We supply pool equipment to a DIY chain that sells it under its own label and reviews its suppliers every year.
The chain wants a hydraulic suction pool cleaner: one that creeps over the floor and walls by itself, driven only by the pool's filter pump.

1. Volume: 30,000 a year.
2. The pump draws 6 m³/h at up to 0.13 bar of suction. There is no other supply.
3. It travels at 2 m/min or more and takes up leaves, sand and grit.
4. It climbs walls and turns back down at the waterline without help.
5. It joins standard 38 mm pool hose, whose cuffs are 30 mm deep, and comes with a short leader hose. It must not wind the hose up.
6. Owners pull it out by the hose while it is full of water. Allow 60 N along the hose connection.
7. It weighs no more than 2 kg dry, with its leader hose, and can be carried in one hand.
8. With the leader hose off, it fits a carton 600 x 450 x 420 mm inside.
9. Many of these pools have vinyl liners, so nothing hard may rest on the floor.
10. It lasts three seasons in sun and chlorinated water.
11. The owner can clear a blockage, and change whatever flexes or rubs on the floor, by hand and without tools.
12. One flank has a place for the chain's name, at least 50 x 14 mm.
13. Bought parts are standard ones that more than one maker can supply.
14. We mould plastics and rubber. Our presses have no unscrewing cores. Assembly is by hand, with screwdrivers and a small bench press, and without gluing or welding.

---

**What the pump gives me**

6 m³/h is 1.67 litres a second. At 13 kPa that is at most 22 W, and the same water has to carry leaves. A turbine driving wheels is the obvious layout. A 60 mm rotor in a 3.7 m/s stream turns at about 1,180 rpm, while a 100 mm wheel at 2 m/min turns at 6.4 rpm. That is a reduction of about 185 to 1, so several gear stages and their seals would live in grit. I drop it and let the water column do the work: interrupt the flow, and the moving water jerks the cleaner along.

The interrupter could be a hinged flap, but its pivot sits where leaves and sand pass. I choose a rubber tube with a flattened throat, which has no pivot. Its bore is 28 mm round and narrows to an oval of 34 x 14 mm. The water speeds up from 2.7 to 4.5 m/s there, and the pressure falls by ½ x 1,000 x (4.5² - 2.7²), or about 6 kPa. As the lips draw in, the speed rises further and they snap together. Suction also reaches the outside of the rubber, through a ring gap between an inner and an outer pipe, and with the rubber's own spring it opens the lips again. I estimate that they start to close above 4.5 m³/h and meet at 8 kPa. Small eyes at the folds stay open.

The inner pipe has a 24 mm bore, so the water runs at 3.7 m/s. From the rubber to the spigot's end there is 0.31 m of it, or 0.14 kg, with a momentum of about 0.5 N s. That pulls the cleaner along the pipe, so the pipe must lean toward the way it travels. The cleaner should stand upright in its carton, and that settles the angle. The spigot ends 467 mm along the flow axis. At 30 degrees from the floor the cleaner would be 613 mm long; at 60 degrees it would be 435 mm high. At 45 degrees it is 543 mm long and 365 mm high, and each jerk pulls forward and eases the grip in equal shares.

**Holding on, and letting go**

A rigid suction plate can't follow a pool. On a hollow of 2 m radius, a 344 mm plate would stand 7 mm clear in the middle. I use a soft disc in TPU of 80 Shore A, 400 mm over its 36 teeth, with a 3 mm web that slopes at 4 degrees. Each 0.1 kPa under the 344 mm web gives 9 N of grip, against an underwater weight of about 1.3 N.

Such a disc could also seal itself to the floor and starve the pump. Twelve skids land before suction can flatten the web, and hold it nearly 7 mm up at a radius of 88 mm; relief holes and slits let in more water. I estimate 0.7 kPa across the disc. The foot pad, in TPU of 90 Shore A, has eight openings of about 1,550 mm² in all, so the water enters at 1.1 m/s. The front and rear ones are 30 x 12 mm, for leaves. I put the foot's loss at 1.2 kPa when new, and at 2.5 kPa after 3 mm of wear.

The disc's hub turns loose in a groove in the foot, with 1 mm of play on the radius and 1 mm in height. Its 98 mm bore stretches 9% over the foot's 107 mm lip, so a hand can change it.

To come down from the waterline the cleaner must be nose-heavy. A foam float high in the handle lifts 75 g on the trailing side, and a 25 x 20 mm slug of stainless bar, 78 g, lies low on the leading side. I estimate that the weight acts 68 mm ahead of the foot's centre: 1.3 N x 0.068 m gives 0.09 N m on a wall. The price is paid on the floor. The sole's front corners lie only 48 mm ahead, so with the pump off the hose must lift about 1.3 x 20 / 282 = 0.1 N to keep the cleaner level. If it lifts nothing, the body leans forward on the soft disc. More ballast would turn it back more surely, but tip it onto its fin.

**The pull of the hose**

The hose must not wind up, so the outlet turns. An acetal stem with a flange is captive under a ribbed nut and runs on a polyethylene ring. The nut bottoms on an acetal seat and leaves the flange 0.5 mm of play, so tightening can't clamp it. Suction pulls the flange onto the ring, which is the only seal: about 14 N at most, so friction is near 0.05 N m at a coefficient of 0.2.

The 60 N runs from the spigot through its snap onto the stem. The snap bears on 42 mm², or 1.4 MPa. The nut's lip holds the stem's flange on 200 mm², at 0.3 MPa. The nut's three turns of thread bear on about 250 mm², at 0.24 MPa. The outer pipe locks to the valve chamber by a bayonet, whose two lugs bear at about 1.5 MPa. Two hollow trunnions, 14 mm across, pass the load to the shells. Each carries 30 N at a lever of 7 mm, which bends it at 1 MPa. These are low stresses for ABS, acetal and polypropylene.

**Making and closing it**

At 30,000 a year a one-minute cycle fills 500 hours of press time, so one cavity is enough for each piece that we injection mould. The body is two ASA shells with 2.5 mm walls, chosen for sun and parted on the middle plane. Ribs, rings and bosses then all draw sideways, and the halves close on the valve cartridge, the float and the ballast. A tongue lines them up and seven screws hold them. The open underside floods and drains the shell; a vent on each side of the neck lets the air out. Each flank has a raised plate of 56 x 16 mm.

The outer pipe and inner pipe are polypropylene, the chamber ABS. Side slides form the pipe's outer thread. The nut's thread is inside, and without an unscrewing core it must strip off, so its ridge is only 0.8 mm high. The rubber is silicone, compression moulded. I buy the screws, a 56 x 2.5 mm O-ring and the leader hose. Two made pieces come from outside: a foam moulder forms the float from polypropylene beads with steam, and any turning shop can part the ballast off drawn bar. The hose is the only connection; there are no cables.

Assembly starts with the rubber, the inner pipe and their two rings. The outer pipe goes over the chamber's O-ring and turns 26 degrees. The rubber with its pipe slides in through the mouth, and an inlet plate snaps in behind it. The cartridge, float and ballast go into the right shell; the left one closes over them. Keys on the pipe then lie in the shells, so a hand on the nut can't undo the bayonet. The swivel, foot, disc and hose follow.

I could have reached the rubber by opening the shells, but that takes a screwdriver. Instead the owner unclips the foot, pinches the inlet plate's two tails and pulls a tab on the rubber. The inner pipe comes out with it.

**Against the brief**

- Volume: met for the injection-moulded pieces, at 500 hours each. The rubber's cure time, and so its number of cavities, must still be worked out.
- Flow and suction: to be tested. The rubber's wall, the float and the ballast will need tuning in water.
- Speed: to be tested. Four beats a second at 12 mm each would give 2.9 m/min.
- Leaves, sand and grit: to be tested.
- Walls and waterline: to be tested.
- Hose: the spigot fits a 38 mm cuff over its 30 mm. Free turning is to be tested.
- 60 N: met from the spigot to the trunnions. The shells' rings and the pushed-on cuff's grip are to be tested.
- Mass: met at an estimated 1.74 kg with the leader hose, against 2 kg. The bow handle leaves an opening for a hand.
- Carton: met, at 543 x 400 x 365 mm inside 600 x 450 x 420 mm.
- Liner: met while it creeps or stands level, as only the soft foot and disc touch the floor. With the pump off and no lift from the hose, the disc alone must keep the hard fin off the floor. I have yet to work out whether it is stiff enough; if not, the fin needs a soft edge. After a fall from a wall the float must right it, which is to be tested.
- Three seasons: to be tested. Five pieces are acetal, whose life in chlorinated water is my main doubt, and the rubber's folds are strained at every beat.
- Service by hand: no fastening of the foot, disc or rubber needs a tool, and a blockage comes out with the rubber and its pipe. The force to unclip the foot is to be tested.
- Name: met, at 56 x 16 mm for the 50 x 14 mm asked.
- Bought parts: met; all three are standard and sold by several makers.
- Tooling and labour: met. No piece needs an unscrewing core, glue or welding.

design.py (build123d, millimetres) builds the pieces and their assembly, and ends with product, the parts list, where each made piece names the folder of its shop programs. Its other words: bodies: what moves as one, the first standing still; joins: how the copies of a body hold; joints: a tree, each at 0 in the pose drawn; rolls: how it runs on the floor; order: each copy with the way it comes from, and how far; show: about six seconds of the product at work; along: threaded on before the wire is fixed; limbs: a latch, tab or flap that bends as part of its piece; yearly: how many are made in a year; spec: the ratings, loads, sizes and flows of such a product; turn: leaves its place by turning; lead: screwed in along its way. Part 1 of 2:

FILE: design.py
"""Suction-side pool cleaner: a pulsing rubber diaphragm in a slanted pipe hops a finned disc across the pool."""
import functools
import math

from build123d import *


# The flow axis rises from the mouth toward +y, the way the cleaner travels. Names that end in _AT are stations along it.
LEAN, MOUTH_Z = 45, 22
FLOW = Plane(origin=(0, 0, MOUTH_Z), x_dir=(1, 0, 0), z_dir=(0, math.cos(math.radians(LEAN)), math.sin(math.radians(LEAN))))
FLANK = Plane(origin=(0, 0, 0), x_dir=(0, 1, 0), z_dir=(1, 0, 0))  # the parting plane of the shells, as (y, z)
PLAY, PRESS, DRAFT, CHAMFER = 0.3, 0.03, 0.6, 0.5  # running play and drawn grip on a radius, least draft in degrees, lead-in
BASED = (Align.CENTER, Align.CENTER, Align.MIN)

# Shells
WALL, SEAM, SEAM_DRAFT = 2.5, 0.4, 1.5
TUBE = [  # station, tilt of the section from level, half width, reach to the front, reach to the rear
    (25, 0, 60, 92, 64), (65, 9, 55.5, 102, 60), (105, 18, 53, 98, 56.5), (145, 25, 51.5, 84, 54), (185, 31, 50.5, 69, 51.5),
    (225, 36, 48.5, 56.5, 48.5), (265, 40, 45.5, 47.5, 44.5), (305, 43, 41, 41, 39.5), (345, 44.5, 35.5, 35.5, 34.5), (385, 45, 29.5, 29.5, 29.5)]
HANDLE = [  # y and z of its back, tilt of the section from level, half width, depth
    (-84, 40, -6, 32, 70), (-90, 79, -2, 35, 71), (-91, 117, 5, 36, 70), (-85, 151, 18, 35, 63), (-71, 180, 34, 32.5, 56),
    (-49, 204, 48, 29, 51), (-20, 224, 58, 25.5, 48), (15, 241, 65, 22, 46), (54, 256, 69, 18.5, 43), (94, 269, 70, 15.5, 39),
    (134, 280, 67, 13.5, 37), (174, 290, 60, 12.5, 42), (214, 299, 50, 12, 36)]
DOME_R, DOME_RIM_Z, DOME_TOP_Z, DOME_EDGE = 93, 37, 72, 7
DOME_OPEN_R, DOME_FLOOR_Z = 56, 26.4  # open underneath, so that the shell floods and drains
FIN = [((95, 74), 10), ((250, 79), 28), ((301, 200), 150), ((277, 270), 6), ((240, 250), 10), ((95, 110), 10)]  # corner (y, z), its radius
FIN_HALF, FIN_EDGE, FIN_DRAFT = 14, 5, 2
DOME_BLEND, HANDLE_FOOT_BLEND, HANDLE_NOSE_BLEND, FIN_BLEND, NOSE_EDGE = 6, 5, 3, 4, 3
NECK_AT, NECK_EDGE = 381, 4
VENT_AT, VENT_RISE, VENT_L, VENT_W = 366, 13, 17, 6.5  # lets the air out at the top as the shell floods
LABEL_AT, LABEL_RISE, LABEL_L, LABEL_W, LABEL_CORNER, LABEL_H = 284, 6, 56, 16, 2, 0.5
TONGUE_INSET, TONGUE_H, TONGUE_T, TONGUE_PLAY = 1.2, 2, 1, 0.15  # tongue and rebate round the seam
DEEP_SCREWS = [(93, 178), (-34, 69), (-48, 171)]  # (y, z): tube, root of the tube, handle
SHALLOW_SCREWS = [(189, 274), (263, 152)]  # handle's upper end, fin
SHALLOW_SCREWS += [(178, 91), (272, 221)]  # both ends of the fin
SCREWS = DEEP_SCREWS + SHALLOW_SCREWS
SCREW_D, SCREW_L, SCREW_HEAD_D, SCREW_HEAD_H = 3.5, 13, 6.6, 2.9  # pan-head tapping screw, A4
WELL_D, WELL_WALL, WELL_FLOOR, CLEAR_D = 8.2, 1.6, 3, 3.9
BOSS_D, PILOT_D, PILOT_DEPTH = 7.4, 2.8, 11
RIB_T, RIB_SETBACK, REACH = 1.3, 2.5, 64
SADDLES = [(95, -60, 96), (160, -62.5, 80), (290, -44, 44)]  # station, lower and upper end
POCKET_RIBS, POCKET_RIB_D, POCKET_RIB_DRAFT = 6, 0.7, 2.5  # crush ribs in the shells' rings: just clear at the mouth, they bite 0.25 further in
# Under water the cleaner is slightly nose-heavy, which turns it down again on a wall. With the pump off it stands on its sole, helped by
# the floating hose; the soft disc bears little, so more ballast would tip it onto its fin. Weights on the hose trim it.
FLOAT_ROWS, FLOAT_PLAY = (7, 9), 0.4  # the float lies between these sections of the handle
BALLAST_AT, BALLAST_DROP = SADDLES[1][0], 49  # in the middle saddle, so far under the flow axis

# Disc
DISC_R, DISC_T, DISC_CONE, DISC_WEB_R = 200, 3, 4, 172
STEP_R, STEP_H, STEP_RAMP = 99, 0.8, 3
HUB_BORE_R, HUB_R, HUB_Z, HUB_H = 49, 55, 11.5, 5
TEETH, TOOTH_ROOT_W, TOOTH_TIP_W, TOOTH_TIP_R, NOTCH_R = 36, 26, 14.5, 8.5, 1.5
HORN = [(2.5, 189.5, 20, 8), (11, 191.8, 14.5, 6.2), (18, 193.3, 10.6, 5), (21, 193.9, 7, 3.6), (22.2, 194.2, 2.6, 1.6)]  # z, radius, length, width
RIDGE = [(153, 1.2, 5), (190, 10.5, 11)]  # radius, height over the web's middle, width
RIDGE_POCKET = [(-1, 180, 34, 6), (8.5, 189, 10, 2)]  # cores each ridge out from below
RELIEF_HOLES = 12  # drops and diamonds in turn
DROP = [(73, 1.5), (88, 4.5)]  # radius on the disc and rounding, of its point and of its round end
DIAMOND_R, DIAMOND_L, DIAMOND_W, DIAMOND_CORNER = 81, 21, 13, 1
SLITS = [(119, 0, 6, 4, 0), (119, 15, 8, 3.5, 90), (140, -6, 8, 4, 0), (140, 6, 8, 4, 0)]  # by each relief hole: radius, angle, length, width, turn
# Skids between the relief holes land before suction can lay the web on the floor: 6 m3/h pass the disc at 0.7 kPa
SKID_R, SKID_L, SKID_W, SKID_Z, SKID_ROOT_R, SKID_ROOT_L, SKID_ROOT_W = 88, 32, 2.4, 1.5, 86, 52, 3

# Foot pad
FOOT_R, FOOT_TOP_Z = 66, 26
FOOT_BORE_R, FOOT_WAIST_R, FOOT_LIP_R, GROOVE_TOP_Z = 44, 48, 53.5, 17.5
SOLE_R, SOLE_BORE_R, SOLE_T, SOLE_TOE_T = 51, 36, 5.5, 3.5  # it stands on 1,370 mm2
CLIPS, CLIP_ARC, CLIP_REACH = 6, 15, 2.4  # they hook over the chamber's flange
# All the water passes the sole's slots: 1,550 mm2 and a loss of 1.2 kPa when new, 2.5 kPa after 3 mm of wear
SLOTS, SLOT_W, SLOT_H, SLOT_SIDE = 8, 18, 9, 82
LEAF_GATE_W, LEAF_GATE_H = 30, 12  # the front and the rear slot reach up to the disc's hub

# The nut's coarse moulded thread, as on a bottle cap
PITCH, THREAD_H, THREAD_TIP, THREAD_FLANK, THREAD_PLAY, THREAD_START, THREAD_DRAFT = 3, 0.8, 1.1, 30, 0.15, 2, 0.8
THREAD_SHIFT = 1.35  # from a ridge to the one whose flank bears on it

# Valve chamber
FLANGE_R, FLANGE_FLAT_Y, FLANGE_Z, FLANGE_T, GATE_FLAT = 61, 58, 20, 3.4, 1.2
MOUTH_R, SEAT_AT, SEAL_R, SEAL_L, CHAMBER_WALL, CHAMBER_R = 28, 36, 24, 12, 2.6, 28
CHAMBER_TOP_AT = 205
TRUNNION_AT, TRUNNION_D, TRUNNION_WALL, TRUNNION_X, TRUNNION_GRIP = SADDLES[1][0], 14, 2, 40, 10  # between two of the shells' screws
WINDOW_AT, WINDOW_H, WINDOW_W = 14, 6, 11

# Bayonet between the valve chamber and the outer pipe
COUPLING_L, BAYONET_TURN, BAYONET_R, BAYONET_W, BAYONET_T, BAYONET_PLAY = 24, 26, 32.5, 12, 3, 0.15
ORING_CORD, GLAND_R, GLAND_W, LAND_T = 2.5, 30, 3.4, 2  # the O-ring is squeezed 20% and fills 72% of its groove
SKIRT_BORE_R, RIM_R, RIM_L = 30.7, 34.6, 6

# Inlet plate
INLET_T, INLET_CROWN, NOZZLE_L, NOZZLE_WALL = 2.5, 0.6, 6, 1.4
CATCH_W, CATCH_T, CATCH_BARB, CATCH_OVER = 10, 1.6, 0.9, 0.5  # the barbs pass their windows' edge by CATCH_OVER
PINCH_X, PINCH_L = 18, 23  # the catches' tails stand 10 mm clear of the mouth's wall, and spring back when pinched right together

# Diaphragm and retaining ring
DIAPHRAGM_L, DIAPHRAGM_BORE_R, DIAPHRAGM_WALL, DIAPHRAGM_FLANGE_T = 140, 14, 2.6, 3
PLUG_R, SEAL_RIB_T, SEAL_SQUEEZE = 18, 1.4, 0.5  # the thin ribs fold over as lips
SQUEEZE, RETAINER_SQUEEZE = 0.6, 0.15  # the pipe and the ring together squeeze the socket 22%
TAB_Y, TAB_W, TAB_T, TAB_L, TAB_BULB_R = 21.5, 9, 3, 22, 2.5  # the pull tab on the flange
LIP_FROM, LIP_TO = 18, 116
THROAT_Z = (LIP_FROM + LIP_TO) / 2
THROAT = [(0, 0), (0.8, -2), (2.3, -5.5), (3, -7), (2.3, -5.5), (0.8, -2), (0, 0)]  # how the bore widens and flattens, at even steps
SOCKET_L, SOCKET_R, RING_GROOVE = 18, 18, 0.7
RETAINER_W, RETAINER_T, RETAINER_FROM_END = 7, 3, 3

# Inner pipe and locating ring
INNER_R, INNER_BORE_R, INNER_TOP_AT = 14.5, 12, 389
BEAD_H, BEAD_FROM, BEAD_L = 1, 2, 4
STOP_R, STOP_T, KEEPER_H, LOCATOR_AT = 16.8, 3, 0.8, 213
LOCATOR_H, LOCATOR_T, LOCATOR_GAP, LUGS, LUG_T, LUG_LAND = 9, 1.8, 2, 6, 2, 1.5

# Outer pipe
OUTER_R, OUTER_WALL, OUTER_BORE_R, OUTER_WAIST_AT, OUTER_TOP_AT = 20, 2.5, 16.7, 320, 400
PIPE_KEY_L, PIPE_KEY_T, PIPE_KEY_H = 14, 3, 5
BELL_R, CONE_R, CONE_END_AT, CONE_END_R, SHOULDER_T, NUT_TURNS = 33, 26, 230, 17.6, 2.6, 4
GUIDES, GUIDE_T, GUIDE_RAMP_L, GUIDE_TAIL_L = 4, 2, 45, 15  # ribs at the waist that centre the inner pipe

# Swivel
NUT_AT, NUT_L, NUT_R, NUT_TOP_R, NUT_EDGE = 382, 29, 24.2, 22.6, 4
NUT_RIBS, NUT_RIB_W, NUT_RIB_H, NUT_RIB_L = 24, 3.6, 0.8, 24
NUT_LIP_T, NUT_ROOM_R, NUT_HOLE_R = 3, 18.9, 16.5
CRUSH_RIBS, CRUSH_R, CRUSH, SEAT_CRUSH = 12, 0.7, 0.3, 0.2  # in the nut and on the seat; they bite by more than the mouldings scatter
SEAT_T, SEAT_SKIRT_L, SEAT_WALL, SEAT_BORE_R = 2, 7, 1.6, 13.1
SLIP_T, SLIP_GROOVE_R, SLIP_GROOVE_H = 2.5, 0.8, 0.5
STEM_FLANGE_T, STEM_R, STEM_BORE_R, STEM_L = 3, 15.2, 12.3, 18
SNAP_FROM, SNAP_L, SNAP_H, SNAP_LAND, SNAP_OVER = 8, 4, 0.65, 0.8, 0.5  # the groove is SNAP_OVER longer than the bead needs
SPIGOT_NECK_R, SPIGOT_NECK_L, SPIGOT_BEAD_R, SPIGOT_BEAD_T = 17.5, 17, 19.8, 3
HOSE_D, SPIGOT_L, SPIGOT_TAPER, SPIGOT_WALL = 38, 35, 0.35, 2.4  # for the cuff of a 38 mm pool hose: a lead-in, then from 38 up to 38.7 at the root

# Leader hose
CUFF_L, CUFF_R, HOSE_CREST_R, HOSE_ROOT_R, HOSE_WALL, HOSE_PITCH = 30, 21.4, 22, 20, 0.9, 5.5
HOSE_WAVE = [(0, HOSE_ROOT_R), (0.25, HOSE_ROOT_R), (0.45, HOSE_CREST_R), (0.8, HOSE_CREST_R)]  # part of a pitch, radius
HOSE_BEND_R, HOSE_RIBS = 180, 16

# Ballast
BALLAST_D, BALLAST_T = 25, 20

DIAPHRAGM_AT = SEAT_AT - DIAPHRAGM_FLANGE_T
INLET_AT = DIAPHRAGM_AT - INLET_T
INNER_AT = DIAPHRAGM_AT + DIAPHRAGM_L - SOCKET_L
RETAINER_AT = DIAPHRAGM_AT + DIAPHRAGM_L - RETAINER_FROM_END - RETAINER_W
OUTER_AT = CHAMBER_TOP_AT - COUPLING_L
SLIP_AT = OUTER_TOP_AT + SEAT_T
STEM_AT = SLIP_AT + SLIP_T
SPIGOT_AT = NUT_AT + NUT_L + 2 * PLAY
HOSE_AT = SPIGOT_AT + SPIGOT_NECK_L + SPIGOT_BEAD_T
ORING_AT = CHAMBER_TOP_AT - LAND_T - GLAND_W / 2
NUT_THREAD_AT = OUTER_TOP_AT - THREAD_START - NUT_TURNS * PITCH
RETAINER_BORE_R = SOCKET_R - RING_GROOVE - RETAINER_SQUEEZE
SEAT_R = OUTER_R  # its flange passes the nut's thread
CATCH_Z = WINDOW_AT + CATCH_OVER - INLET_AT
_, BALLAST_Y, BALLAST_Z = FLOW.from_local_coords((0, BALLAST_DROP, BALLAST_AT))


def slope(degrees):
    return math.tan(math.radians(degrees))


def station(at):
    """The place on the flow axis, z along it."""
    return FLOW.offset(at).location


def on_axis(at):
    """(y, z) of a station."""
    point = station(at).position
    return point.Y, point.Z


def across(y, z, tilt):
    """A section plane through (y, z), tilted from level toward +y."""
    return Plane(origin=(0, y, z), x_dir=(1, 0, 0), z_dir=(0, math.sin(math.radians(tilt)), math.cos(math.radians(tilt))))


def profile(*corners):
    """A section of (radius, height) corners, to be revolved about z."""
    with BuildSketch(Plane.XZ) as section:
        with BuildLine():
            Polyline(*corners, close=True)
        make_face()
    return section.sketch


def thread_ridge(root, start, turns, female=False):
    """A right-handed ridge on a pipe of that root radius, or in the bore that screws onto it."""
    crest, depth = (root + THREAD_PLAY, -THREAD_H - 0.5) if female else (root + THREAD_H, THREAD_H + 0.5)
    tip, foot = THREAD_TIP / 2, THREAD_TIP / 2 + 0.9 * abs(depth) * slope(THREAD_FLANK)
    with BuildPart() as ridge:
        with BuildLine() as path:
            Helix(PITCH, turns * PITCH, crest, center=(0, 0, start))
        with BuildSketch(Plane.XZ):
            with BuildLine():
                top = ThreePointArc((crest - depth / 10, start - tip), (crest, start), (crest - depth / 10, start + tip))
                Polyline(top @ 1, (crest - depth, start + foot), (crest - depth, start - foot), top @ 0)
            make_face()
        sweep(path=path.wire(), is_frenet=True)
    return ridge.part


# ---------------------------------------------------------------- the skin: its left half, or the room a wall inside it

def lofted(sections, wall):
    """A half body through (plane, spline poles) sections, drawn in by an even wall."""
    net = [[plane.from_local_coords(pole) for pole in poles] for plane, poles in sections]
    with BuildPart() as body:
        for i, (plane, _) in enumerate(sections):
            row, before, after, poles = net[i], net[max(i - 1, 0)], net[min(i + 1, len(net) - 1)], []
            for j, pole in enumerate(row):
                around = row[j + 1] - row[j - 1] if 0 < j < len(row) - 1 else Vector(1 if j else -1, 0, 0)
                normal = plane.to_local_coords(plane.origin + around.cross(after[j] - before[j]).normalized())
                outward = Vector(normal.X, normal.Y)
                moved = plane.to_local_coords(pole) - outward * (wall / outward.length ** 2)
                poles.append((moved.X, moved.Y))
            with BuildSketch(plane):
                with BuildLine():
                    BSpline(poles, [0] * 3 + list(range(len(poles) - 2)) + [len(poles) - 3] * 3, degree=3)
                    Line(poles[-1], poles[0])
                make_face()
        loft()
    return body.part


def end_rim(body):
    """The curved edge of a half body's upper end."""
    end = body.faces().filter_by(GeomType.PLANE).sort_by(Axis.Y)[-1]
    return [edge for edge in end.edges() if (edge @ 0.5).X < -1]


def tube(wall):
    """The slanted trunk: egg-shaped and deep at the dome, round at the neck."""
    sections = []
    for at, tilt, half, front, rear in TUBE:
        lean = 0.26 * half * slope(SEAM_DRAFT)
        egg = [(0, rear), (-0.26 * half, rear - lean), (-0.78 * half, 0.78 * rear), (-1.11 * half, 0),
               (-0.78 * half, -0.78 * front), (-0.26 * half, lean - front), (0, -front)]
        sections.append((across(*on_axis(at), tilt), egg))
    with BuildPart() as body:
        add(lofted(sections, wall))
        split(bisect_by=Plane(station(NECK_AT - wall) * Rot(Y=-1)), keep=Keep.BOTTOM)
        fillet(end_rim(body), NECK_EDGE - wall)
    return body.part


def handle(wall):
    """The bow over the trunk's back: a crown, a shoulder line and flat flanks."""
    sections = []
    for y, z, tilt, half, depth in HANDLE:
        crown, belly, waist, lean = 0.68 * half - 2.5, 0.3 * half + 4, 0.97 * half, 0.3 * half * slope(SEAM_DRAFT)
        bow = [(0, depth), (-0.3 * waist, depth - lean), (-0.8 * waist, depth - belly / 4), (-waist, depth - belly),
               (-(half + waist) / 2, (crown + depth - belly) / 2), (-half, crown + 2.5), (-half, crown), (1.4 - half, crown - 2.2),
               (-0.7 * half, crown / 3), (-half / 4, lean), (0, 0)]
        sections.append((across(y, z, tilt), bow))
    with BuildPart() as body:
        add(lofted(sections, wall))
        split(bisect_by=Plane(across(*HANDLE[-1][:3]).offset(-1 - wall).location * Rot(Y=-2)), keep=Keep.BOTTOM)
        fillet(end_rim(body), NOSE_EDGE - wall / 2)
    return body.part


def dome(wall):
    """The round base, which keeps the disc from folding up."""
    rim, top, floor = DOME_R - wall, DOME_TOP_Z - wall, DOME_FLOOR_Z + wall
    with BuildPart() as body:
        with BuildSketch(FLANK):
            with BuildLine():
                crown = Bezier((rim, DOME_RIM_Z), (rim, 50 - wall / 2), (64 - wall / 2, top - 1), (30, top), (0, top))
                edge = CenterArc((DOME_R - DOME_EDGE, DOME_RIM_Z), DOME_EDGE - wall, 0, -83)
                Polyline(edge @ 1, (DOME_OPEN_R - 2, floor), (0, floor), crown @ 1)
            make_face()
        revolve(axis=Axis.Z, revolution_arc=180)
    return body.part


def fin(wall):
    """The keel under the slant; the ballast lies at its root."""
    with BuildPart() as body:
        with BuildSketch(FLANK):
            with BuildLine():
                FilletPolyline(*(corner for corner, _ in FIN), radius=[radius for _, radius in FIN], close=True)
            make_face()
            if wall:
                offset(amount=-wall)
        extrude(amount=FIN_HALF - wall, dir=(-1, 0, 0), taper=FIN_DRAFT)
        fillet(body.faces().sort_by(Axis.X)[0].edges(), FIN_EDGE - wall)
    return body.part


def name_plate():
    """A low pad that follows the trunk's flank."""
    with BuildPart() as pad:
        with BuildSketch(Plane(FLOW.from_local_coords((-OUTER_R, -LABEL_RISE, LABEL_AT)), x_dir=FLOW.z_dir, z_dir=(-1, 0, 0))):
            RectangleRounded(LABEL_L, LABEL_W, LABEL_CORNER)
        extrude(amount=2 * OUTER_R)
        add(tube(0).moved(Pos(X=-LABEL_H)), mode=Mode.INTERSECT)
    return pad.part


def creases(edges):
    """The edges that don't lie in the parting plane."""
    return [edge for edge in edges if (edge @ 0.5).X < -0.01]


@functools.cache
def skin(wall=0):
    with BuildPart() as half:
        add(tube(wall))
        add(dome(wall))
        fillet(creases(half.edges(Select.NEW)), DOME_BLEND + wall)
        add(handle(wall))
        roots = creases(half.edges(Select.NEW))
        fillet([edge for edge in roots if edge.center().Y > 0], HANDLE_NOSE_BLEND + wall)
        fillet([edge for edge in roots if edge.center().Y < 0], HANDLE_FOOT_BLEND + wall)
        add(fin(wall))
        fillet(creases(half.edges(Select.NEW)), FIN_BLEND + wall)
        if not wall:
            add(name_plate())
    return half.part


def seam_outline(inset):
    """The body's outline in the parting plane, with its hand opening, so far inside the skin."""
    parting, rims = skin().faces().filter_by(Plane.YZ).sort_by(Axis.X)[-1], []
    for wire in (parting.outer_wire(), *parting.inner_wires()):
        edges = wire.order_edges()
        side = Vector(1, 0, 0)
        if not parting.is_inside(edges[0] @ 0.5 + (edges[0] % 0.5).cross(side)):
            side = -side
        runs = []
        for edge in edges:
            steps = 4 + round(edge.length / 8)
            runs.append([edge @ (k / steps) + (edge % (k / steps)).cross(side) * inset for k in range(steps)])
        rims.append(Wire([Edge.make_spline([*run, after[0]]) for run, after in zip(runs, runs[1:] + runs[:1])]))
    return Face(rims[0], rims[1:])


# ---------------------------------------------------------------- the shells, both drawn on the left of the parting plane

def pegs(places, diameter, start, end, draft=DRAFT):
    """Round pegs across the body at (y, z) places; they widen from x = start to x = end."""
    with BuildPart() as body:
        with Locations(*(Plane((start, y, z), z_dir=(-1, 0, 0)) for y, z in places)):
            Cone(diameter / 2, diameter / 2 + (start - end) * slope(draft), start - end, align=BASED)
    return body.part


def rib(plane, low, high):
    """A drafted rib that stands in a section plane, from low to high along the plane's y."""
    with BuildPart() as body:
        with BuildSketch(Plane(plane.from_local_coords((0, (low + high) / 2)) - Vector(RIB_SETBACK, 0, 0), x_dir=plane.y_dir, z_dir=(-1, 0, 0))):
            Rectangle(high - low, RIB_T)
        extrude(amount=REACH, taper=-DRAFT)
    return body.part


def pocket(y, z, diameter, start):
    """A ring that stands on the wall, up to x = start; its crush ribs grip a round piece of that diameter as the screws close the shells."""
    rib_circle = PolarLocations(diameter / 2 + PLAY + 0.1, POCKET_RIBS, LEAN)
    with BuildPart() as ring:
        add(pegs([(y, z)], diameter + 2 * (PLAY + RIB_T), start, -REACH))
        add(pegs([(y, z)], diameter + 2 * PLAY, start, -REACH, -DRAFT), mode=Mode.SUBTRACT)
        add(pegs([(y + place.position.X, z + place.position.Y) for place in rib_circle], POCKET_RIB_D, start, -REACH, POCKET_RIB_DRAFT))
    return ring.part


@functools.cache
def shell_ribs():
    """Saddles that close on the cartridge, the upper one notched for its keys; end walls for the float; rings for the trunnion and the ballast."""
    with BuildPart() as ribs:
        for at, low, high in SADDLES:
            add(rib(FLOW.offset(at), -high, -low))
            with Locations(station(at)):
                Cylinder((CHAMBER_R if at < CHAMBER_TOP_AT else OUTER_R) + (PLAY if at == TRUNNION_AT else -PRESS), 10, mode=Mode.SUBTRACT)
        with Locations(station(SADDLES[-1][0])):
            Box(2 * (OUTER_R + PIPE_KEY_H + PLAY), PIPE_KEY_T + 2 * PLAY, 10, mode=Mode.SUBTRACT)
        for row, way in zip(FLOAT_ROWS, (-1, 1)):
            add(rib(across(*HANDLE[row][:3]).offset(way * RIB_T / 2), -3, HANDLE[row][4] + 3))
        for place, diameter, start, floor in ((on_axis(TRUNNION_AT), TRUNNION_D, TRUNNION_GRIP - TRUNNION_X, -REACH),
                                              ((BALLAST_Y, BALLAST_Z), BALLAST_D, -RIB_SETBACK, -(BALLAST_T + PLAY) / 2)):
            add(pegs([place], diameter + 2 * PLAY + RIB_T, start + WALL + 1, floor, -DRAFT), mode=Mode.SUBTRACT)  # the saddle is the floor
            add(pocket(*place, diameter, start))
    return ribs.part


@functools.cache
def shell_openings():
    """Where the outer pipe leaves the neck and the valve chamber leaves the dome."""
    with BuildPart() as openings:
        with Locations(station(NECK_AT - 2 * WALL)):
            Cylinder(OUTER_R + PLAY, 3 * WALL, align=BASED)
        with Locations((0, 0, DOME_FLOOR_Z - 1)):
            Cylinder(DOME_OPEN_R, 2 * WALL, align=BASED)
    return openings.part


def vent():
    with BuildPart() as slot:
        with BuildSketch(Plane(FLOW.from_local_coords((-OUTER_R / 2, -VENT_RISE, VENT_AT)), x_dir=FLOW.y_dir, z_dir=(-1, 0, 0))):
            SlotOverall(VENT_L, VENT_W)
        extrude(amount=OUTER_R + 5, taper=-1.5)
    return slot.part


@functools.cache
def left_room():
    with BuildPart() as room:
        add(skin(WALL))
        add(shell_ribs(), mode=Mode.SUBTRACT)
        extrude(seam_outline(TONGUE_INSET - TONGUE_PLAY), amount=TONGUE_H + PLAY, dir=(-1, 0, 0))
        add(pegs(SCREWS, WELL_D + 2 * WELL_WALL, 0, -REACH), mode=Mode.SUBTRACT)
        add(shell_openings())
    return room.part


@functools.cache
def left_holes():
    with BuildPart() as holes:
        add(pegs(SCREWS, WELL_D, -WELL_FLOOR, -REACH))
        add(pegs(SCREWS, CLEAR_D, -SEAM, -WELL_FLOOR))
        add(vent())
    return holes.part


@functools.cache
def left_blank():
    """The left half stops short of the parting plane, which leaves a hairline seam."""
    return split(skin(), FLANK.offset(-SEAM), keep=Keep.BOTTOM, mode=Mode.PRIVATE)


def make_left_shell():
    """The half with the screw wells and the rebate."""
    with BuildPart() as shell:
        add(left_blank())
        add(left_room(), mode=Mode.SUBTRACT)
        add(left_holes(), mode=Mode.SUBTRACT)
    return shell.part


@functools.cache
def right_room():
    with BuildPart() as room:
        add(skin(WALL))
        add(shell_ribs(), mode=Mode.SUBTRACT)
        add(pegs(SCREWS, BOSS_D, SEAM, -REACH), mode=Mode.SUBTRACT)
        add(pegs(DEEP_SCREWS, WELL_D + 2 * WELL_WALL, -PILOT_DEPTH, -REACH), mode=Mode.SUBTRACT)
        add(shell_openings())
    return room.part


@functools.cache
def right_holes():
    with BuildPart() as holes:
        add(pegs(DEEP_SCREWS, WELL_D, -PILOT_DEPTH - WALL, -REACH))  # cores out the tall bosses
        add(vent())
    return holes.part


@functools.cache
def right_lips():
    """What stands proud of the parting plane: the tongue and the tips of the bosses."""
    with BuildPart() as lips:
        extrude(seam_outline(TONGUE_INSET) - seam_outline(TONGUE_INSET + TONGUE_T), amount=TONGUE_H, dir=(1, 0, 0))
        add(shell_openings(), mode=Mode.SUBTRACT)
        add(pegs(SCREWS, BOSS_D, SEAM, 0))
    return lips.part


def pilots():
    return pegs(SCREWS, PILOT_D, SEAM, -PILOT_DEPTH, -DRAFT / 2)


def make_right_shell():
    """The half with the bosses and the tongue."""
    with BuildPart() as shell:
        add(skin())
        add(right_room(), mode=Mode.SUBTRACT)
        add(right_holes(), mode=Mode.SUBTRACT)
        add(right_lips())
        add(pilots(), mode=Mode.SUBTRACT)
        mirror(about=Plane.YZ, mode=Mode.REPLACE)
    return shell.part


def make_float():
    """Closed-cell foam at two thirds of the height, on the trailing side of the flow axis; it lifts 75 g"""
    with BuildPart() as foam:
        add(handle(WALL + FLOAT_PLAY))
        for row, way, keep in zip(FLOAT_ROWS, (1, -1), (Keep.TOP, Keep.BOTTOM)):
            split(bisect_by=Plane(across(*HANDLE[row][:3]).location * Rot(Y=way * 1.5)), keep=keep)
        mirror(about=Plane.YZ)
    return foam.part


# ---------------------------------------------------------------- on the floor

def disc_underside(radius):
    """A shallow cone, which rises more steeply from the step to the hub."""
    step = STEP_R + STEP_RAMP
    if radius >= step:
        return (DISC_R - radius) * slope(DISC_CONE)
    return HUB_Z + (disc_underside(step) - HUB_Z) * (radius - HUB_R) / (step - HUB_R)


def disc_holes():
    """Drops and diamonds round the foot, and two rings of short slits."""
    step = 360 / RELIEF_HOLES
    with BuildSketch() as drop:
        with BuildLine():
            (point, small), (end, large) = DROP
            flank = math.degrees(math.acos((large - small) / (end - point)))
            tip, back = CenterArc((point, 0), small, 180 - flank, 2 * flank), CenterArc((end, 0), large, flank - 180, 360 - 2 * flank)
            Line(tip @ 1, back @ 0)
            Line(back @ 1, tip @ 0)
        make_face()
    with BuildSketch() as diamond:
        Polygon((DIAMOND_R - DIAMOND_L / 2, 0), (DIAMOND_R, -DIAMOND_W / 2), (DIAMOND_R + DIAMOND_L / 2, 0), (DIAMOND_R, DIAMOND_W / 2), align=None)
        fillet(diamond.vertices(), DIAMOND_CORNER)
    with BuildSketch() as holes:
        for shape, angle in ((drop, 0), (diamond, step)):
            with PolarLocations(0, RELIEF_HOLES // 2, angle):
                add(shape.sketch)
        for radius, angle, length, width, turn in SLITS:
            with PolarLocations(radius, RELIEF_HOLES, angle):
                SlotOverall(length, width, rotation=turn)
    return holes.sketch


def disc_skids():
    """Short keels under the web, ramped at both ends"""
    root = Pos(SKID_ROOT_R, 0, disc_underside(SKID_ROOT_R) + DISC_T / 2)
    tilt = math.degrees(math.atan((HUB_Z - disc_underside(SKID_ROOT_R)) / (SKID_ROOT_R - HUB_R)))
    with BuildPart() as skid:
        with BuildSketch(Plane(Pos(SKID_R, 0, SKID_Z))):
            SlotOverall(SKID_L, SKID_W)
        with BuildSketch(Plane(root * Rot(Y=tilt))):
            SlotOverall(SKID_ROOT_L, SKID_ROOT_W)
        loft()
    return [place * skid.part for place in PolarLocations(0, RELIEF_HOLES, 180 / RELIEF_HOLES)]


def disc_plan():
    with BuildSketch() as tooth:
        with BuildLine():
            root = DISC_WEB_R - 1
            Polyline((root - 4, -TOOTH_ROOT_W / 2), (root, -TOOTH_ROOT_W / 2), (DISC_R, -TOOTH_TIP_W / 2), (DISC_R, TOOTH_TIP_W / 2),
                     (root, TOOTH_ROOT_W / 2), (root - 4, TOOTH_ROOT_W / 2), close=True)
        make_face()
        fillet(tooth.vertices().group_by(Axis.X)[-1], TOOTH_TIP_R)
    with BuildSketch() as plan:
        Circle(DISC_WEB_R)
        with PolarLocations(0, TEETH):
            add(tooth.sketch)
        fillet([corner for corner in plan.vertices() if Vector(corner).length < DISC_WEB_R + 0.1], NOTCH_R)
    return plan.sketch


def oval_stack(rows):
    """A loft through level ovals (z, radius, length, width) on a tooth's middle line."""
    with BuildPart() as body:
        for z, radius, length, width in rows:
            with BuildSketch(Plane.XY.offset(z)):
                with Locations((radius, 0)):
                    Ellipse(length / 2, width / 2, rotation=180)
        loft()
    return body.part


def disc_fin():
    """An upright horn at the tooth's tip, and the ridge that runs inward from it."""
    with BuildPart() as fin_body:
        add(oval_stack(HORN))
        for radius, height, width in RIDGE:
            with BuildSketch(Plane.YZ.offset(radius)):
                with BuildLine():
                    base = disc_underside(radius) + DISC_T / 2
                    arch = Bezier((-width / 2, base), (-width / 5, base + height * 4 / 3), (width / 5, base + height * 4 / 3), (width / 2, base))
                    Line(arch @ 1, arch @ 0)
                make_face()
        loft()
    return fin_body.part


def make_disc():
    """A soft shallow cone that suction holds on the floor; its hub turns in the foot pad's groove."""
    rim, step, hub_top = DISC_R + 5, STEP_R + STEP_RAMP, HUB_Z + HUB_H
    with BuildPart() as disc:
        revolve(profile((HUB_BORE_R, HUB_Z + 1), (HUB_BORE_R + 1, HUB_Z), (HUB_R, HUB_Z), (step, disc_underside(step)),
                        (rim, disc_underside(rim)), (rim, disc_underside(rim) + DISC_T), (step, disc_underside(step) + DISC_T),
                        (STEP_R, disc_underside(STEP_R) + DISC_T + STEP_H), (HUB_R + 4, disc_underside(HUB_R + 4) + DISC_T + STEP_H),
                        (HUB_R - 1, hub_top), (HUB_BORE_R + 1, hub_top), (HUB_BORE_R, hub_top - 1)), Axis.Z)
        extrude(disc_plan(), amount=2 * hub_top, both=True, mode=Mode.INTERSECT)
        with PolarLocations(0, TEETH):
            add(disc_fin())
            add(oval_stack(RIDGE_POCKET), mode=Mode.SUBTRACT)
        add(disc_skids())
        extrude(disc_holes(), amount=hub_top, dir=(0, 0, 1), mode=Mode.SUBTRACT)
    return disc.part


def foot_bore():
    """The room over the sole's toes, which leads to the mouth."""
    return profile((0, SOLE_TOE_T), (SOLE_BORE_R, SOLE_TOE_T), (FOOT_BORE_R, SOLE_T), (FOOT_BORE_R + 0.3, FLANGE_Z), (0, FLANGE_Z))


def foot_slots():
    """The ways in through the sole: a tall gate for leaves at the front and at the rear, and three slots on each side."""
    with BuildPart() as slots:
        for k in range(SLOTS):
            width, height = (SLOT_W, SLOT_H) if k % (SLOTS // 2) else (LEAF_GATE_W, LEAF_GATE_H)
            with BuildSketch(Plane.XZ.rotated((0, 0, k * 360 / SLOTS)).offset(SOLE_BORE_R - 4)):
                Trapezoid(width, height, SLOT_SIDE, align=(Align.CENTER, Align.MIN))
            extrude(amount=FOOT_R - SOLE_BORE_R)
    return slots.part


def make_foot_pad():
    """The wearing sole round the mouth, with the disc's groove."""
    flange_top, recess = FLANGE_Z + FLANGE_T, FLANGE_R + 0.1
    with BuildPart() as pad:
        revolve(profile((SOLE_BORE_R + CHAMFER, 0), (SOLE_R - 1, 0), (SOLE_R, 2), (SOLE_R + 0.2, HUB_Z - 5), (FOOT_LIP_R, HUB_Z - 2.5),
                        (FOOT_LIP_R, HUB_Z - 1), (FOOT_LIP_R - 1, HUB_Z), (FOOT_WAIST_R, HUB_Z), (FOOT_WAIST_R, GROOVE_TOP_Z),
                        (FOOT_R - 3, GROOVE_TOP_Z + 0.3), (FOOT_R, FLANGE_Z + 0.5), (FOOT_R, FOOT_TOP_Z - 1), (FOOT_R - 1, FOOT_TOP_Z),
                        (recess + 0.2, FOOT_TOP_Z), (recess, FLANGE_Z), (SOLE_BORE_R, FLANGE_Z), (SOLE_BORE_R, SOLE_TOE_T)), Axis.Z)
        revolve(foot_bore(), Axis.Z, mode=Mode.SUBTRACT)
        hook = profile((recess + 1, flange_top), (recess + 1, FOOT_TOP_Z), (recess - 0.2, FOOT_TOP_Z),
                       (FLANGE_R - CLIP_REACH, flange_top + 0.8), (FLANGE_R - CLIP_REACH, flange_top))
        for k in range(CLIPS):
            revolve(hook.rotate(Axis.Z, k * 360 / CLIPS - CLIP_ARC / 2), Axis.Z, CLIP_ARC)
        with Locations((0, FLANGE_FLAT_Y + 0.1, FLANGE_Z)):  # key for the flange's flat
            Box(2 * math.sqrt(FLANGE_R ** 2 - FLANGE_FLAT_Y ** 2), recess - FLANGE_FLAT_Y, FLANGE_T, align=(Align.CENTER, Align.MIN, Align.MIN))
        add(foot_slots(), mode=Mode.SUBTRACT)
    return pad.part


# ---------------------------------------------------------------- the valve cartridge, each piece along its own z

def floor_plane(z):
    """A level plane as the valve chamber sees it."""
    return Plane(FLOW.location.inverse() * Pos(0, 0, z))


def mouth_radius(at):
    return MOUTH_R + (SEAT_AT - at) * slope(DRAFT)


def bayonet_lugs(radius, width, z, height):
    """Two lugs on the x axis, with round ends."""
    with BuildPart() as lugs:
        with Locations((0, 0, z)):
            Cone(radius + height * slope(DRAFT), radius, height, align=BASED)
            Box(3 * radius, width, height, align=BASED, mode=Mode.INTERSECT)
    return lugs.part


def trunnion():
    """A hollow peg along x: the shell's ring takes the pulses and the lifting load from it."""
    length, tip = TRUNNION_X - SEAL_R, TRUNNION_D / 2 - TRUNNION_GRIP * slope(DRAFT)
    with BuildPart() as peg:
        revolve(profile((0, SEAL_R), (tip + length * slope(DRAFT), SEAL_R), (tip, TRUNNION_X - 1), (tip - CHAMFER, TRUNNION_X),
                        (tip - TRUNNION_WALL, TRUNNION_X), (tip - TRUNNION_WALL - 0.2, CHAMBER_R + 0.2), (0, CHAMBER_R + 0.2)), Axis.Z)
    return peg.part.rotate(Axis.Y, 90)


def make_valve_chamber():
    """The mouth, the diaphragm's seat and the chamber round it; its z is the station on the flow axis"""
    low, mouth_wall, top = -2 * MOUTH_R, MOUTH_R + CHAMBER_WALL + 0.4, CHAMBER_TOP_AT
    with BuildPart() as chamber:
        revolve(profile((0, low), (mouth_wall + 1, low), (mouth_wall, SEAT_AT + 1), (SEAL_R + CHAMBER_WALL + 0.4, SEAT_AT + 4),
                        (CHAMBER_R, SADDLES[0][0] - 10), (CHAMBER_R, top), (0, top)), Axis.Z)
        split(bisect_by=floor_plane(FLANGE_Z), keep=Keep.TOP)
        add(chamber_flange())
        gland, guide = GLAND_R - BAYONET_PLAY, SKIRT_BORE_R - BAYONET_PLAY
        for z, rim in ((top - LAND_T, gland), (top - 2 * LAND_T - GLAND_W, gland), (OUTER_AT + LAND_T, guide)):  # the O-ring's groove, a guide ring
            revolve(profile((SEAL_R, z), (CHAMBER_R, z), (rim, z + 0.15), (rim, z + LAND_T - CHAMFER), (rim - PLAY, z + LAND_T - 0.1),
                            (CHAMBER_R, z + LAND_T), (SEAL_R, z + LAND_T)), Axis.Z)
        add(bayonet_lugs(BAYONET_R, BAYONET_W, OUTER_AT + RIM_L + BAYONET_PLAY, BAYONET_T))
        with Locations((0, 0, TRUNNION_AT)), PolarLocations(0, 2):
            add(trunnion())
        revolve(chamber_bore(), Axis.Z, mode=Mode.SUBTRACT)
        for way in (-1, 1):  # windows for the inlet plate's catches
            with BuildSketch(Plane.YZ.offset(way * (MOUTH_R - 2))):
                with Locations((0, WINDOW_AT + WINDOW_H / 2)):
                    Rectangle(WINDOW_W, WINDOW_H)
            extrude(amount=6, dir=(way, 0, 0), mode=Mode.SUBTRACT)
    return chamber.part


def flange_gate():
    return floor_plane(FLANGE_Z).from_local_coords((0, -FLANGE_R, FLANGE_T)) + Vector(0, GATE_FLAT, 0)


def chamber_flange():
    """A level flange with a flat; its top is drafted to each side."""
    with BuildPart() as flange:
        with BuildSketch(floor_plane(FLANGE_Z)):
            Circle(FLANGE_R)
            with Locations((0, FLANGE_FLAT_Y)):
                Rectangle(2 * FLANGE_R, FLANGE_R, align=(Align.CENTER, Align.MIN), mode=Mode.SUBTRACT)
        extrude(amount=FLANGE_T + 1)
        for way in (-1, 1):
            split(bisect_by=Plane(floor_plane(FLANGE_Z + FLANGE_T).location * Rot(Y=way * DRAFT)), keep=Keep.BOTTOM)
        split(bisect_by=Plane(flange_gate(), z_dir=(0, 1, 0)))
    return flange.part


def chamber_bore():
    low, top = -2 * MOUTH_R, CHAMBER_TOP_AT
    return profile((0, low), (mouth_radius(low), low), (MOUTH_R, SEAT_AT), (SEAL_R + CHAMFER, SEAT_AT), (SEAL_R, SEAT_AT + 1),
                   (SEAL_R + (top - SEAT_AT) * slope(DRAFT), top), (0, top))


def make_inlet_plate():
    """Holds the diaphragm's flange on its seat. With the foot pad off, finger and thumb pinch its two tails and draw it out"""
    rim, bore, wall = MOUTH_R - 0.2, DIAPHRAGM_BORE_R - NOZZLE_WALL, mouth_radius(WINDOW_AT)
    barb, inside, heel = wall + CATCH_BARB, MOUTH_R - PLAY - CATCH_T, CATCH_Z - 1.2
    knee, end = heel - (wall - PINCH_X), CATCH_Z - PINCH_L
    with BuildPart() as plate:
        arm = profile((barb + 1, 1), (barb + 1, heel + (barb + 1 - wall)), (PINCH_X, knee), (PINCH_X, end + 2), (PINCH_X + 0.8, end + 1),
                      (PINCH_X + 0.8, end), (PINCH_X - CATCH_T, end), (PINCH_X - CATCH_T, knee + 0.7), (inside, heel + 0.2), (inside, -1),
                      (inside - 1, 0), (inside - 1, 1))
        extrude(arm, amount=CATCH_W / 2, both=True, taper=DRAFT)
        mirror(about=Plane.YZ)
        # the arms' backs follow the mouth's wall and close their windows; behind each barb they rest on the wall
        revolve(profile((0, 2), (rim, 2), (rim, 0), (rim + 0.1, CATCH_Z + 4.5), (barb, CATCH_Z + 1), (barb, CATCH_Z), (wall, CATCH_Z),
                        (wall, end - 1), (0, end - 1)), Axis.Z, mode=Mode.INTERSECT)
        revolve(profile((bore + 2, -INLET_CROWN), (rim, 0), (rim, INLET_T - CHAMFER), (rim - CHAMFER, INLET_T), (DIAPHRAGM_BORE_R, INLET_T),
                        (DIAPHRAGM_BORE_R - 0.4, INLET_T + NOZZLE_L), (bore - 0.1, INLET_T + NOZZLE_L), (bore, 2)), Axis.Z)
        with Locations((0, TAB_BULB_R + CHAMFER - TAB_Y)):  # notch for the diaphragm's pull tab
            Box(TAB_W + 2, MOUTH_R, 3 * INLET_T, align=(Align.CENTER, Align.MAX, Align.CENTER), mode=Mode.SUBTRACT)
    return plate.part


def throat(wall):
    """The diaphragm's middle: the round bore flattens into two lips, which the flow draws together."""
    with BuildPart() as body:
        for k, (wider, flatter) in enumerate(THROAT):
            with BuildSketch(Plane.XY.offset(LIP_FROM + k * (LIP_TO - LIP_FROM) / (len(THROAT) - 1))):
                Ellipse(DIAPHRAGM_BORE_R + wider + wall, DIAPHRAGM_BORE_R + flatter + wall)
        loft()
    return body.part


def make_diaphragm():
    """The engine of the cleaner. Its tab draws it out through the mouth, with the inner pipe and both rings"""
    bore, outside, flange, end = DIAPHRAGM_BORE_R, DIAPHRAGM_BORE_R + DIAPHRAGM_WALL, DIAPHRAGM_FLANGE_T, DIAPHRAGM_L
    socket, ring, grip = end - SOCKET_L, RETAINER_AT - DIAPHRAGM_AT, INNER_R - SQUEEZE
    with BuildPart() as rubber:
        revolve(profile((bore, 0), (MOUTH_R - 0.5, 0), (MOUTH_R - 0.5, flange), (PLUG_R, flange), (PLUG_R, flange + SEAL_L),
                        (outside, LIP_FROM), (bore, LIP_FROM)), Axis.Z)
        for z in (flange + 3, flange + 8):  # sealing ribs
            revolve(profile((PLUG_R, z), (SEAL_R + SEAL_SQUEEZE, z), (SEAL_R + SEAL_SQUEEZE, z + SEAL_RIB_T / 2), (SEAL_R - 2, z + SEAL_RIB_T),
                            (PLUG_R, z + SEAL_RIB_T)), Axis.Z)
        with BuildSketch(Plane.YZ):  # pull tab
            with Locations((-TAB_Y, TAB_BULB_R - TAB_L)):
                Rectangle(TAB_T, TAB_L - TAB_BULB_R, align=(Align.CENTER, Align.MIN))
                Circle(TAB_BULB_R)
        extrude(amount=TAB_W / 2, both=True)
        add(throat(DIAPHRAGM_WALL) - throat(0))
        revolve(profile((bore, LIP_TO), (outside, LIP_TO), (SOCKET_R, socket), (SOCKET_R, ring), (SOCKET_R - RING_GROOVE, ring),
                        (SOCKET_R - RING_GROOVE, ring + RETAINER_W), (SOCKET_R, ring + RETAINER_W), (SOCKET_R - RING_GROOVE - 0.3, end),
                        (INNER_R + CHAMFER, end), (grip, end - 1), (grip, socket + BEAD_FROM + BEAD_L),
                        (INNER_R + BEAD_H, socket + BEAD_FROM + BEAD_L), (INNER_R + BEAD_H, socket + BEAD_FROM + BEAD_L - 1),
                        (grip, socket + BEAD_FROM), (grip, socket), (grip - 0.7, socket)), Axis.Z)
    return rubber.part


def make_retaining_ring():
    """Locks the rubber behind the inner pipe's bead"""
    bore = RETAINER_BORE_R
    with BuildPart() as ring:
        revolve(profile((bore, CHAMFER), (bore + CHAMFER, 0), (bore + RETAINER_T, 0), (bore + RETAINER_T - 0.1, RETAINER_W),
                        (bore + CHAMFER, RETAINER_W), (bore, RETAINER_W - CHAMFER)), Axis.Z)
    return ring.part


def make_inner_pipe():
    """Carries the water from the diaphragm to the swivel. One bead snaps into the rubber's groove; another keeps the locating ring
    on its collar"""
    length, stop = INNER_TOP_AT - INNER_AT, LOCATOR_AT - INNER_AT
    end_bore, keeper = INNER_BORE_R + length / 2 * slope(0.55), stop + LOCATOR_H + CATCH_OVER
    with BuildPart() as pipe:
        revolve(profile((end_bore, 0), (INNER_R - 0.3, 0), (INNER_R, CHAMFER), (INNER_R, BEAD_FROM),
                        (INNER_R + BEAD_H, BEAD_FROM + BEAD_L - 1), (INNER_R + BEAD_H, BEAD_FROM + BEAD_L), (INNER_R, BEAD_FROM + BEAD_L),
                        (INNER_R, stop - STOP_T), (STOP_R, stop - STOP_T + 1), (STOP_R, stop), (INNER_R, stop),
                        (INNER_R, keeper), (INNER_R + KEEPER_H, keeper), (INNER_R + KEEPER_H, keeper + 1), (INNER_R, keeper + BEAD_L),
                        (INNER_R, length - 2), (INNER_R - CHAMFER, length), (end_bore, length), (INNER_BORE_R, length / 2)), Axis.Z)
    return pipe.part


def cone_radius(at):
    """The outer pipe's bell, inside."""
    return CONE_R + (CONE_END_R - CONE_R) * (at - CHAMBER_TOP_AT) / (CONE_END_AT - CHAMBER_TOP_AT)


def make_locating_ring():
    """A split ring, snapped on the inner pipe. Its lugs bear in the bell's cone and take the pull of the shut diaphragm, and suction
    passes between them"""
    bore, tip = INNER_R + 0.1, cone_radius(LOCATOR_AT + LUG_LAND)
    with BuildPart() as ring:
        with BuildSketch():
            with PolarLocations(0, LUGS, 180 / LUGS):
                Rectangle(CONE_R, LUG_T, align=(Align.MIN, Align.CENTER))
            Circle(bore + LOCATOR_T)
        extrude(amount=LOCATOR_H, taper=DRAFT)
        revolve(profile((bore + 0.1, 0), (tip, 0), (tip, LUG_LAND), (cone_radius(LOCATOR_AT + LOCATOR_H), LOCATOR_H),
                        (bore, LOCATOR_H)), Axis.Z, mode=Mode.INTERSECT)
        with BuildSketch():
            Rectangle(CONE_R, LOCATOR_GAP, align=(Align.MIN, Align.CENTER))
        extrude(amount=LOCATOR_H, taper=-DRAFT, mode=Mode.SUBTRACT)
    return ring.part


def outer_bore(at):
    return OUTER_BORE_R + abs(at - OUTER_WAIST_AT) * slope(0.52)


def outer_pipe_room():
    """The bore, with the two grooves that let the bayonet's lugs in. No ledge faces the inner pipe as it is pushed in from the mouth:
    the cone starts wider than the chamber, and four ribs ramp up from the wall."""
    shoulder, waist, length = COUPLING_L, OUTER_WAIST_AT - OUTER_AT, OUTER_TOP_AT - OUTER_AT
    with BuildPart() as guides:
        with BuildSketch(Plane.XY.offset(waist)):
            with PolarLocations(INNER_R, GUIDES, 180 / GUIDES):
                Rectangle(2 * (OUTER_R - INNER_R), GUIDE_T)
        extrude(amount=GUIDE_RAMP_L, both=True, taper=DRAFT)
        revolve(profile((INNER_R + PLAY, waist), (INNER_R + PLAY + 0.1, waist - 5), (CONE_END_R, waist - GUIDE_RAMP_L),
                        (CONE_END_R, waist + GUIDE_TAIL_L)), Axis.Z, mode=Mode.INTERSECT)
    with BuildPart() as room:
        revolve(profile((0, 0), (SKIRT_BORE_R + 0.6, 0), (SKIRT_BORE_R + 0.1, CHAMFER), (SKIRT_BORE_R - 0.05, shoulder / 2),
                        (GLAND_R + 0.05, shoulder / 2 + 3), (GLAND_R - 0.04, shoulder), (CONE_R, shoulder), (CONE_END_R, CONE_END_AT - OUTER_AT),
                        (OUTER_BORE_R, waist), (outer_bore(OUTER_TOP_AT), length), (0, length)), Axis.Z)
        add(bayonet_lugs(BAYONET_R + PLAY, BAYONET_W + 1, 0, RIM_L), rotation=(0, 0, BAYONET_TURN))
        add(guides.part, mode=Mode.SUBTRACT)
    return room.part


def make_outer_pipe():
    """Its bell slides over the chamber's O-ring and turns to the bayonet's stop, where its keys lie level; the shells then lock them,
    so that neither the pulsing nor a hand on the nut turns it back"""
    shoulder, cone_end, length = COUPLING_L, CONE_END_AT - OUTER_AT, OUTER_TOP_AT - OUTER_AT
    stop, entry = BAYONET_W / 2 + BAYONET_PLAY, BAYONET_R * math.sin(math.radians(BAYONET_TURN)) + BAYONET_W / 2
    with BuildPart() as pipe:
        revolve(profile((0, 0), (RIM_R, 0), (RIM_R, RIM_L + CHAMFER), (BELL_R, RIM_L + 2), (BELL_R, shoulder + 1),
                        (BELL_R - 1.2, shoulder + SHOULDER_T), (CONE_R + OUTER_WALL - 0.7, shoulder + SHOULDER_T + 0.6), (OUTER_R, cone_end + 1),
                        (OUTER_R, length - CHAMFER), (OUTER_R - CHAMFER, length), (0, length)), Axis.Z)
        add(outer_pipe_room(), mode=Mode.SUBTRACT)
        with PolarLocations(0, 2), Locations((0, -stop, RIM_L)):  # the bayonet's slots
            Box(RIM_R + 1, stop + entry, BAYONET_T + 3 * BAYONET_PLAY, align=Align.MIN, mode=Mode.SUBTRACT)
        add(thread_ridge(OUTER_R, NUT_THREAD_AT - OUTER_AT, NUT_TURNS))
        for way in (-1, 1):
            with BuildSketch(Plane.YZ.offset(way * (OUTER_R + PIPE_KEY_H))):
                with Locations((0, SADDLES[-1][0] - OUTER_AT)):
                    Rectangle(PIPE_KEY_T, PIPE_KEY_L)
            extrude(amount=-way * (PIPE_KEY_H + 1), taper=-DRAFT)
    return pipe.part

# ---------------------------------------------------------------- the swivel

def make_swivel_seat():
    """A flanged insert, whose crush ribs bite into the outer pipe's end"""
    bore = outer_bore(OUTER_TOP_AT)
    fit = bore - PLAY / 3
    with BuildPart() as seat:
        revolve(profile((SEAT_BORE_R, 0), (fit - SEAT_WALL, 0), (fit - SEAT_WALL + 0.1, -SEAT_SKIRT_L), (fit - CHAMFER, -SEAT_SKIRT_L),
                        (fit - 0.06, 1 - SEAT_SKIRT_L), (fit, 0), (SEAT_R, 0), (SEAT_R, SEAT_T), (SEAT_BORE_R, SEAT_T)), Axis.Z)
        with BuildPart(mode=Mode.PRIVATE) as crush_rib:  # a short lead-in, then it bites along its length
            revolve(profile((0, 1 - SEAT_SKIRT_L), (CRUSH_R / 2, 1 - SEAT_SKIRT_L), (CRUSH_R - 0.1, 2.5 - SEAT_SKIRT_L), (CRUSH_R, 0), (0, 0)), Axis.Z)
        with PolarLocations(bore + SEAT_CRUSH - CRUSH_R, CRUSH_RIBS):
            add(crush_rib.part)
    return seat.part


def make_swivel_ring():
    """The floating thrust washer, and the swivel's only seal; the groove between its two lands takes up grit"""
    bore, rim = SEAT_BORE_R + 1, NUT_ROOM_R - PLAY
    with BuildPart() as ring:
        Cylinder(rim, SLIP_T, align=BASED)
        Cylinder(bore, SLIP_T, align=BASED, mode=Mode.SUBTRACT)
        with Locations((0, 0, SLIP_T + SLIP_GROOVE_R - SLIP_GROOVE_H)):
            Torus((bore + rim) / 2, SLIP_GROOVE_R, mode=Mode.SUBTRACT)
    return ring.part


def make_swivel_stem():
    """The turning flanged insert, captive under the nut"""
    flange, journal, shoulder = NUT_ROOM_R - PLAY, NUT_HOLE_R - PLAY, SPIGOT_AT - STEM_AT
    snap, catch, top = shoulder + SNAP_FROM - CHAMFER, shoulder + SNAP_FROM + SNAP_L + SNAP_OVER, shoulder + STEM_L
    with BuildPart() as stem:
        revolve(profile((SEAT_BORE_R + 0.25, 0), (flange, 0), (flange, STEM_FLANGE_T), (journal, STEM_FLANGE_T), (journal, shoulder),
                        (STEM_R + SNAP_FROM * slope(DRAFT), shoulder), (STEM_R, snap), (STEM_R - SNAP_H, snap + 3),
                        (STEM_R - SNAP_H, catch - 0.2), (STEM_R - SNAP_H + 0.2, catch), (STEM_R, catch), (STEM_R, top - 3), (STEM_R - 0.9, top),
                        (STEM_BORE_R, top), (STEM_BORE_R + 0.15, snap)), Axis.Z)
    return stem.part


def make_hose_spigot():
    """Snaps onto the stem and turns with it; its taper takes the cuff of a 38 mm pool hose."""
    bead, fit = SPIGOT_NECK_L, STEM_R + 0.05
    cuff, top = bead + SPIGOT_BEAD_T, bead + SPIGOT_BEAD_T + SPIGOT_L
    tip = HOSE_D / 2
    with BuildPart() as spigot:
        revolve(profile((fit + CHAMFER, 0), (SPIGOT_NECK_R, 0), (SPIGOT_NECK_R + 0.2, bead - 1), (SPIGOT_BEAD_R, bead + 1),
                        (SPIGOT_BEAD_R, cuff), (tip + SPIGOT_TAPER, cuff), (tip, cuff + CUFF_L), (tip - 0.8, top), (tip - SPIGOT_WALL + 0.4, top),
                        (tip - SPIGOT_WALL, cuff), (fit + 0.1, STEM_L), (fit, SNAP_FROM + SNAP_L),
                        (fit - SNAP_H, SNAP_FROM + SNAP_L - 0.05), (fit - SNAP_H, SNAP_FROM + SNAP_L - SNAP_LAND),
                        (fit, SNAP_FROM + CHAMFER), (fit + SNAP_FROM * slope(DRAFT), CHAMFER)), Axis.Z)
    return spigot.part


def nut_radius(z):
    return NUT_R + (NUT_TOP_R - NUT_R) * z / NUT_L


def make_nut():
    """Bottoms on the swivel seat, so that it never clamps the stem; ribs in its recess grip the seat's rim, so that the hose can't work it loose."""
    bore, recess, shoulder, lip = OUTER_R + THREAD_H + THREAD_PLAY, OUTER_TOP_AT - NUT_AT, SLIP_AT - NUT_AT, NUT_L - NUT_LIP_T
    with BuildPart() as nut:
        Cone(NUT_R, NUT_TOP_R, NUT_L, align=BASED)
        fillet(nut.edges().sort_by(Axis.Z)[-1], NUT_EDGE)
        with BuildPart(mode=Mode.PRIVATE) as grip:
            for z, height in ((0, NUT_RIB_H), (NUT_RIB_L, NUT_RIB_H / 2)):
                with BuildSketch(Plane.XY.offset(z)):
                    with Locations((nut_radius(z) + height - NUT_RIB_W / 2, 0)):
                        Circle(NUT_RIB_W / 2)
            loft()
        with PolarLocations(0, NUT_RIBS):
            add(grip.part)
        revolve(profile((0, 0), (bore + 0.8, 0), (bore + recess * slope(THREAD_DRAFT), 0.6), (bore, recess - CHAMFER),
                        (SEAT_R + PLAY / 2, recess), (SEAT_R + PLAY / 3, shoulder),
                        (NUT_ROOM_R + 0.1, shoulder), (NUT_ROOM_R, lip), (NUT_HOLE_R + 0.3, lip), (NUT_HOLE_R, lip + 0.3),
                        (NUT_HOLE_R, NUT_L), (0, NUT_L)), Axis.Z, mode=Mode.SUBTRACT)
        with Locations((0, 0, recess)), PolarLocations(SEAT_R + CRUSH_R - CRUSH, CRUSH_RIBS):
            Cone(CRUSH_R / 2, CRUSH_R, SEAT_T, align=BASED)
        add(thread_ridge(OUTER_R, NUT_THREAD_AT - NUT_AT + PITCH - THREAD_SHIFT, NUT_TURNS - 1, female=True))
    return nut.part


def hose_section(run):
    """The plane across the hose, so far past its first cuff; the hose bends upward."""
    bend = min(run, HOSE_RIBS * HOSE_PITCH) / HOSE_BEND_R
    place = Pos(0, -HOSE_BEND_R, CUFF_L) * Rot(X=math.degrees(bend)) * Pos(0, HOSE_BEND_R, run - bend * HOSE_BEND_R)
    return Plane(place)


def make_hose():
    """A short leader of 38 mm pool hose; the pool's own lengths, their weights and the skimmer's valve are left out."""
    ribbed, grip = HOSE_RIBS * HOSE_PITCH, HOSE_D / 2 - PRESS
    outside = [((k + part) * HOSE_PITCH, radius) for k in range(HOSE_RIBS) for part, radius in HOSE_WAVE] + [(ribbed, HOSE_ROOT_R)]
    bore = [(run, HOSE_ROOT_R - HOSE_WALL) for run, _ in outside]
    with BuildPart() as hose:
        for rings, mode in ((outside, Mode.ADD), (bore, Mode.SUBTRACT)):
            for run, radius in rings:
                with BuildSketch(hose_section(run)):
                    Circle(radius)
            loft(ruled=True, mode=mode)
        revolve(profile((grip + SPIGOT_TAPER, 0), (CUFF_R, 0), (CUFF_R, CUFF_L - 1), (HOSE_ROOT_R, CUFF_L), (grip, CUFF_L)), Axis.Z)
        with BuildPart(mode=Mode.PRIVATE) as male_cuff:
            revolve(profile((HOSE_D / 2 - SPIGOT_WALL, 0), (CUFF_R, 0), (CUFF_R, 5), (HOSE_D / 2 + SPIGOT_TAPER, 5),
                            (HOSE_D / 2, CUFF_L + 5), (HOSE_D / 2 - SPIGOT_WALL, CUFF_L + 5)), Axis.Z)
        with Locations(hose_section(ribbed)):
            add(male_cuff.part)
    return hose.part


# ---------------------------------------------------------------- ballast, seal and screws

def make_ballast():
    """A bare slug of stainless bar, low on the leading side"""
    with BuildPart() as slug:
        Cylinder(BALLAST_D / 2, BALLAST_T, align=BASED)
        chamfer(slug.edges().filter_by(GeomType.CIRCLE), CHAMFER)
    return slug.part


def make_o_ring():
    """Seals the chamber round the diaphragm at the bayonet; drawn unsqueezed"""
    with BuildPart() as seal:
        Torus(CHAMBER_R + ORING_CORD / 2, ORING_CORD / 2)
    return seal.part


def make_screw():
    with BuildPart() as screw:
        revolve(profile((0, -SCREW_L), (0.35, -SCREW_L), (SCREW_D / 2, 2.8 - SCREW_L), (SCREW_D / 2, 0), (SCREW_HEAD_D / 2, 0),
                        (SCREW_HEAD_D / 2, 1.7), (2.25, SCREW_HEAD_H), (0, SCREW_HEAD_H)), Axis.Z)
        with Locations((0, 0, SCREW_HEAD_H)), PolarLocations(0, 2, angular_range=180):  # cross recess
            Box(3.6, 0.8, 3, mode=Mode.SUBTRACT)
    return screw.part
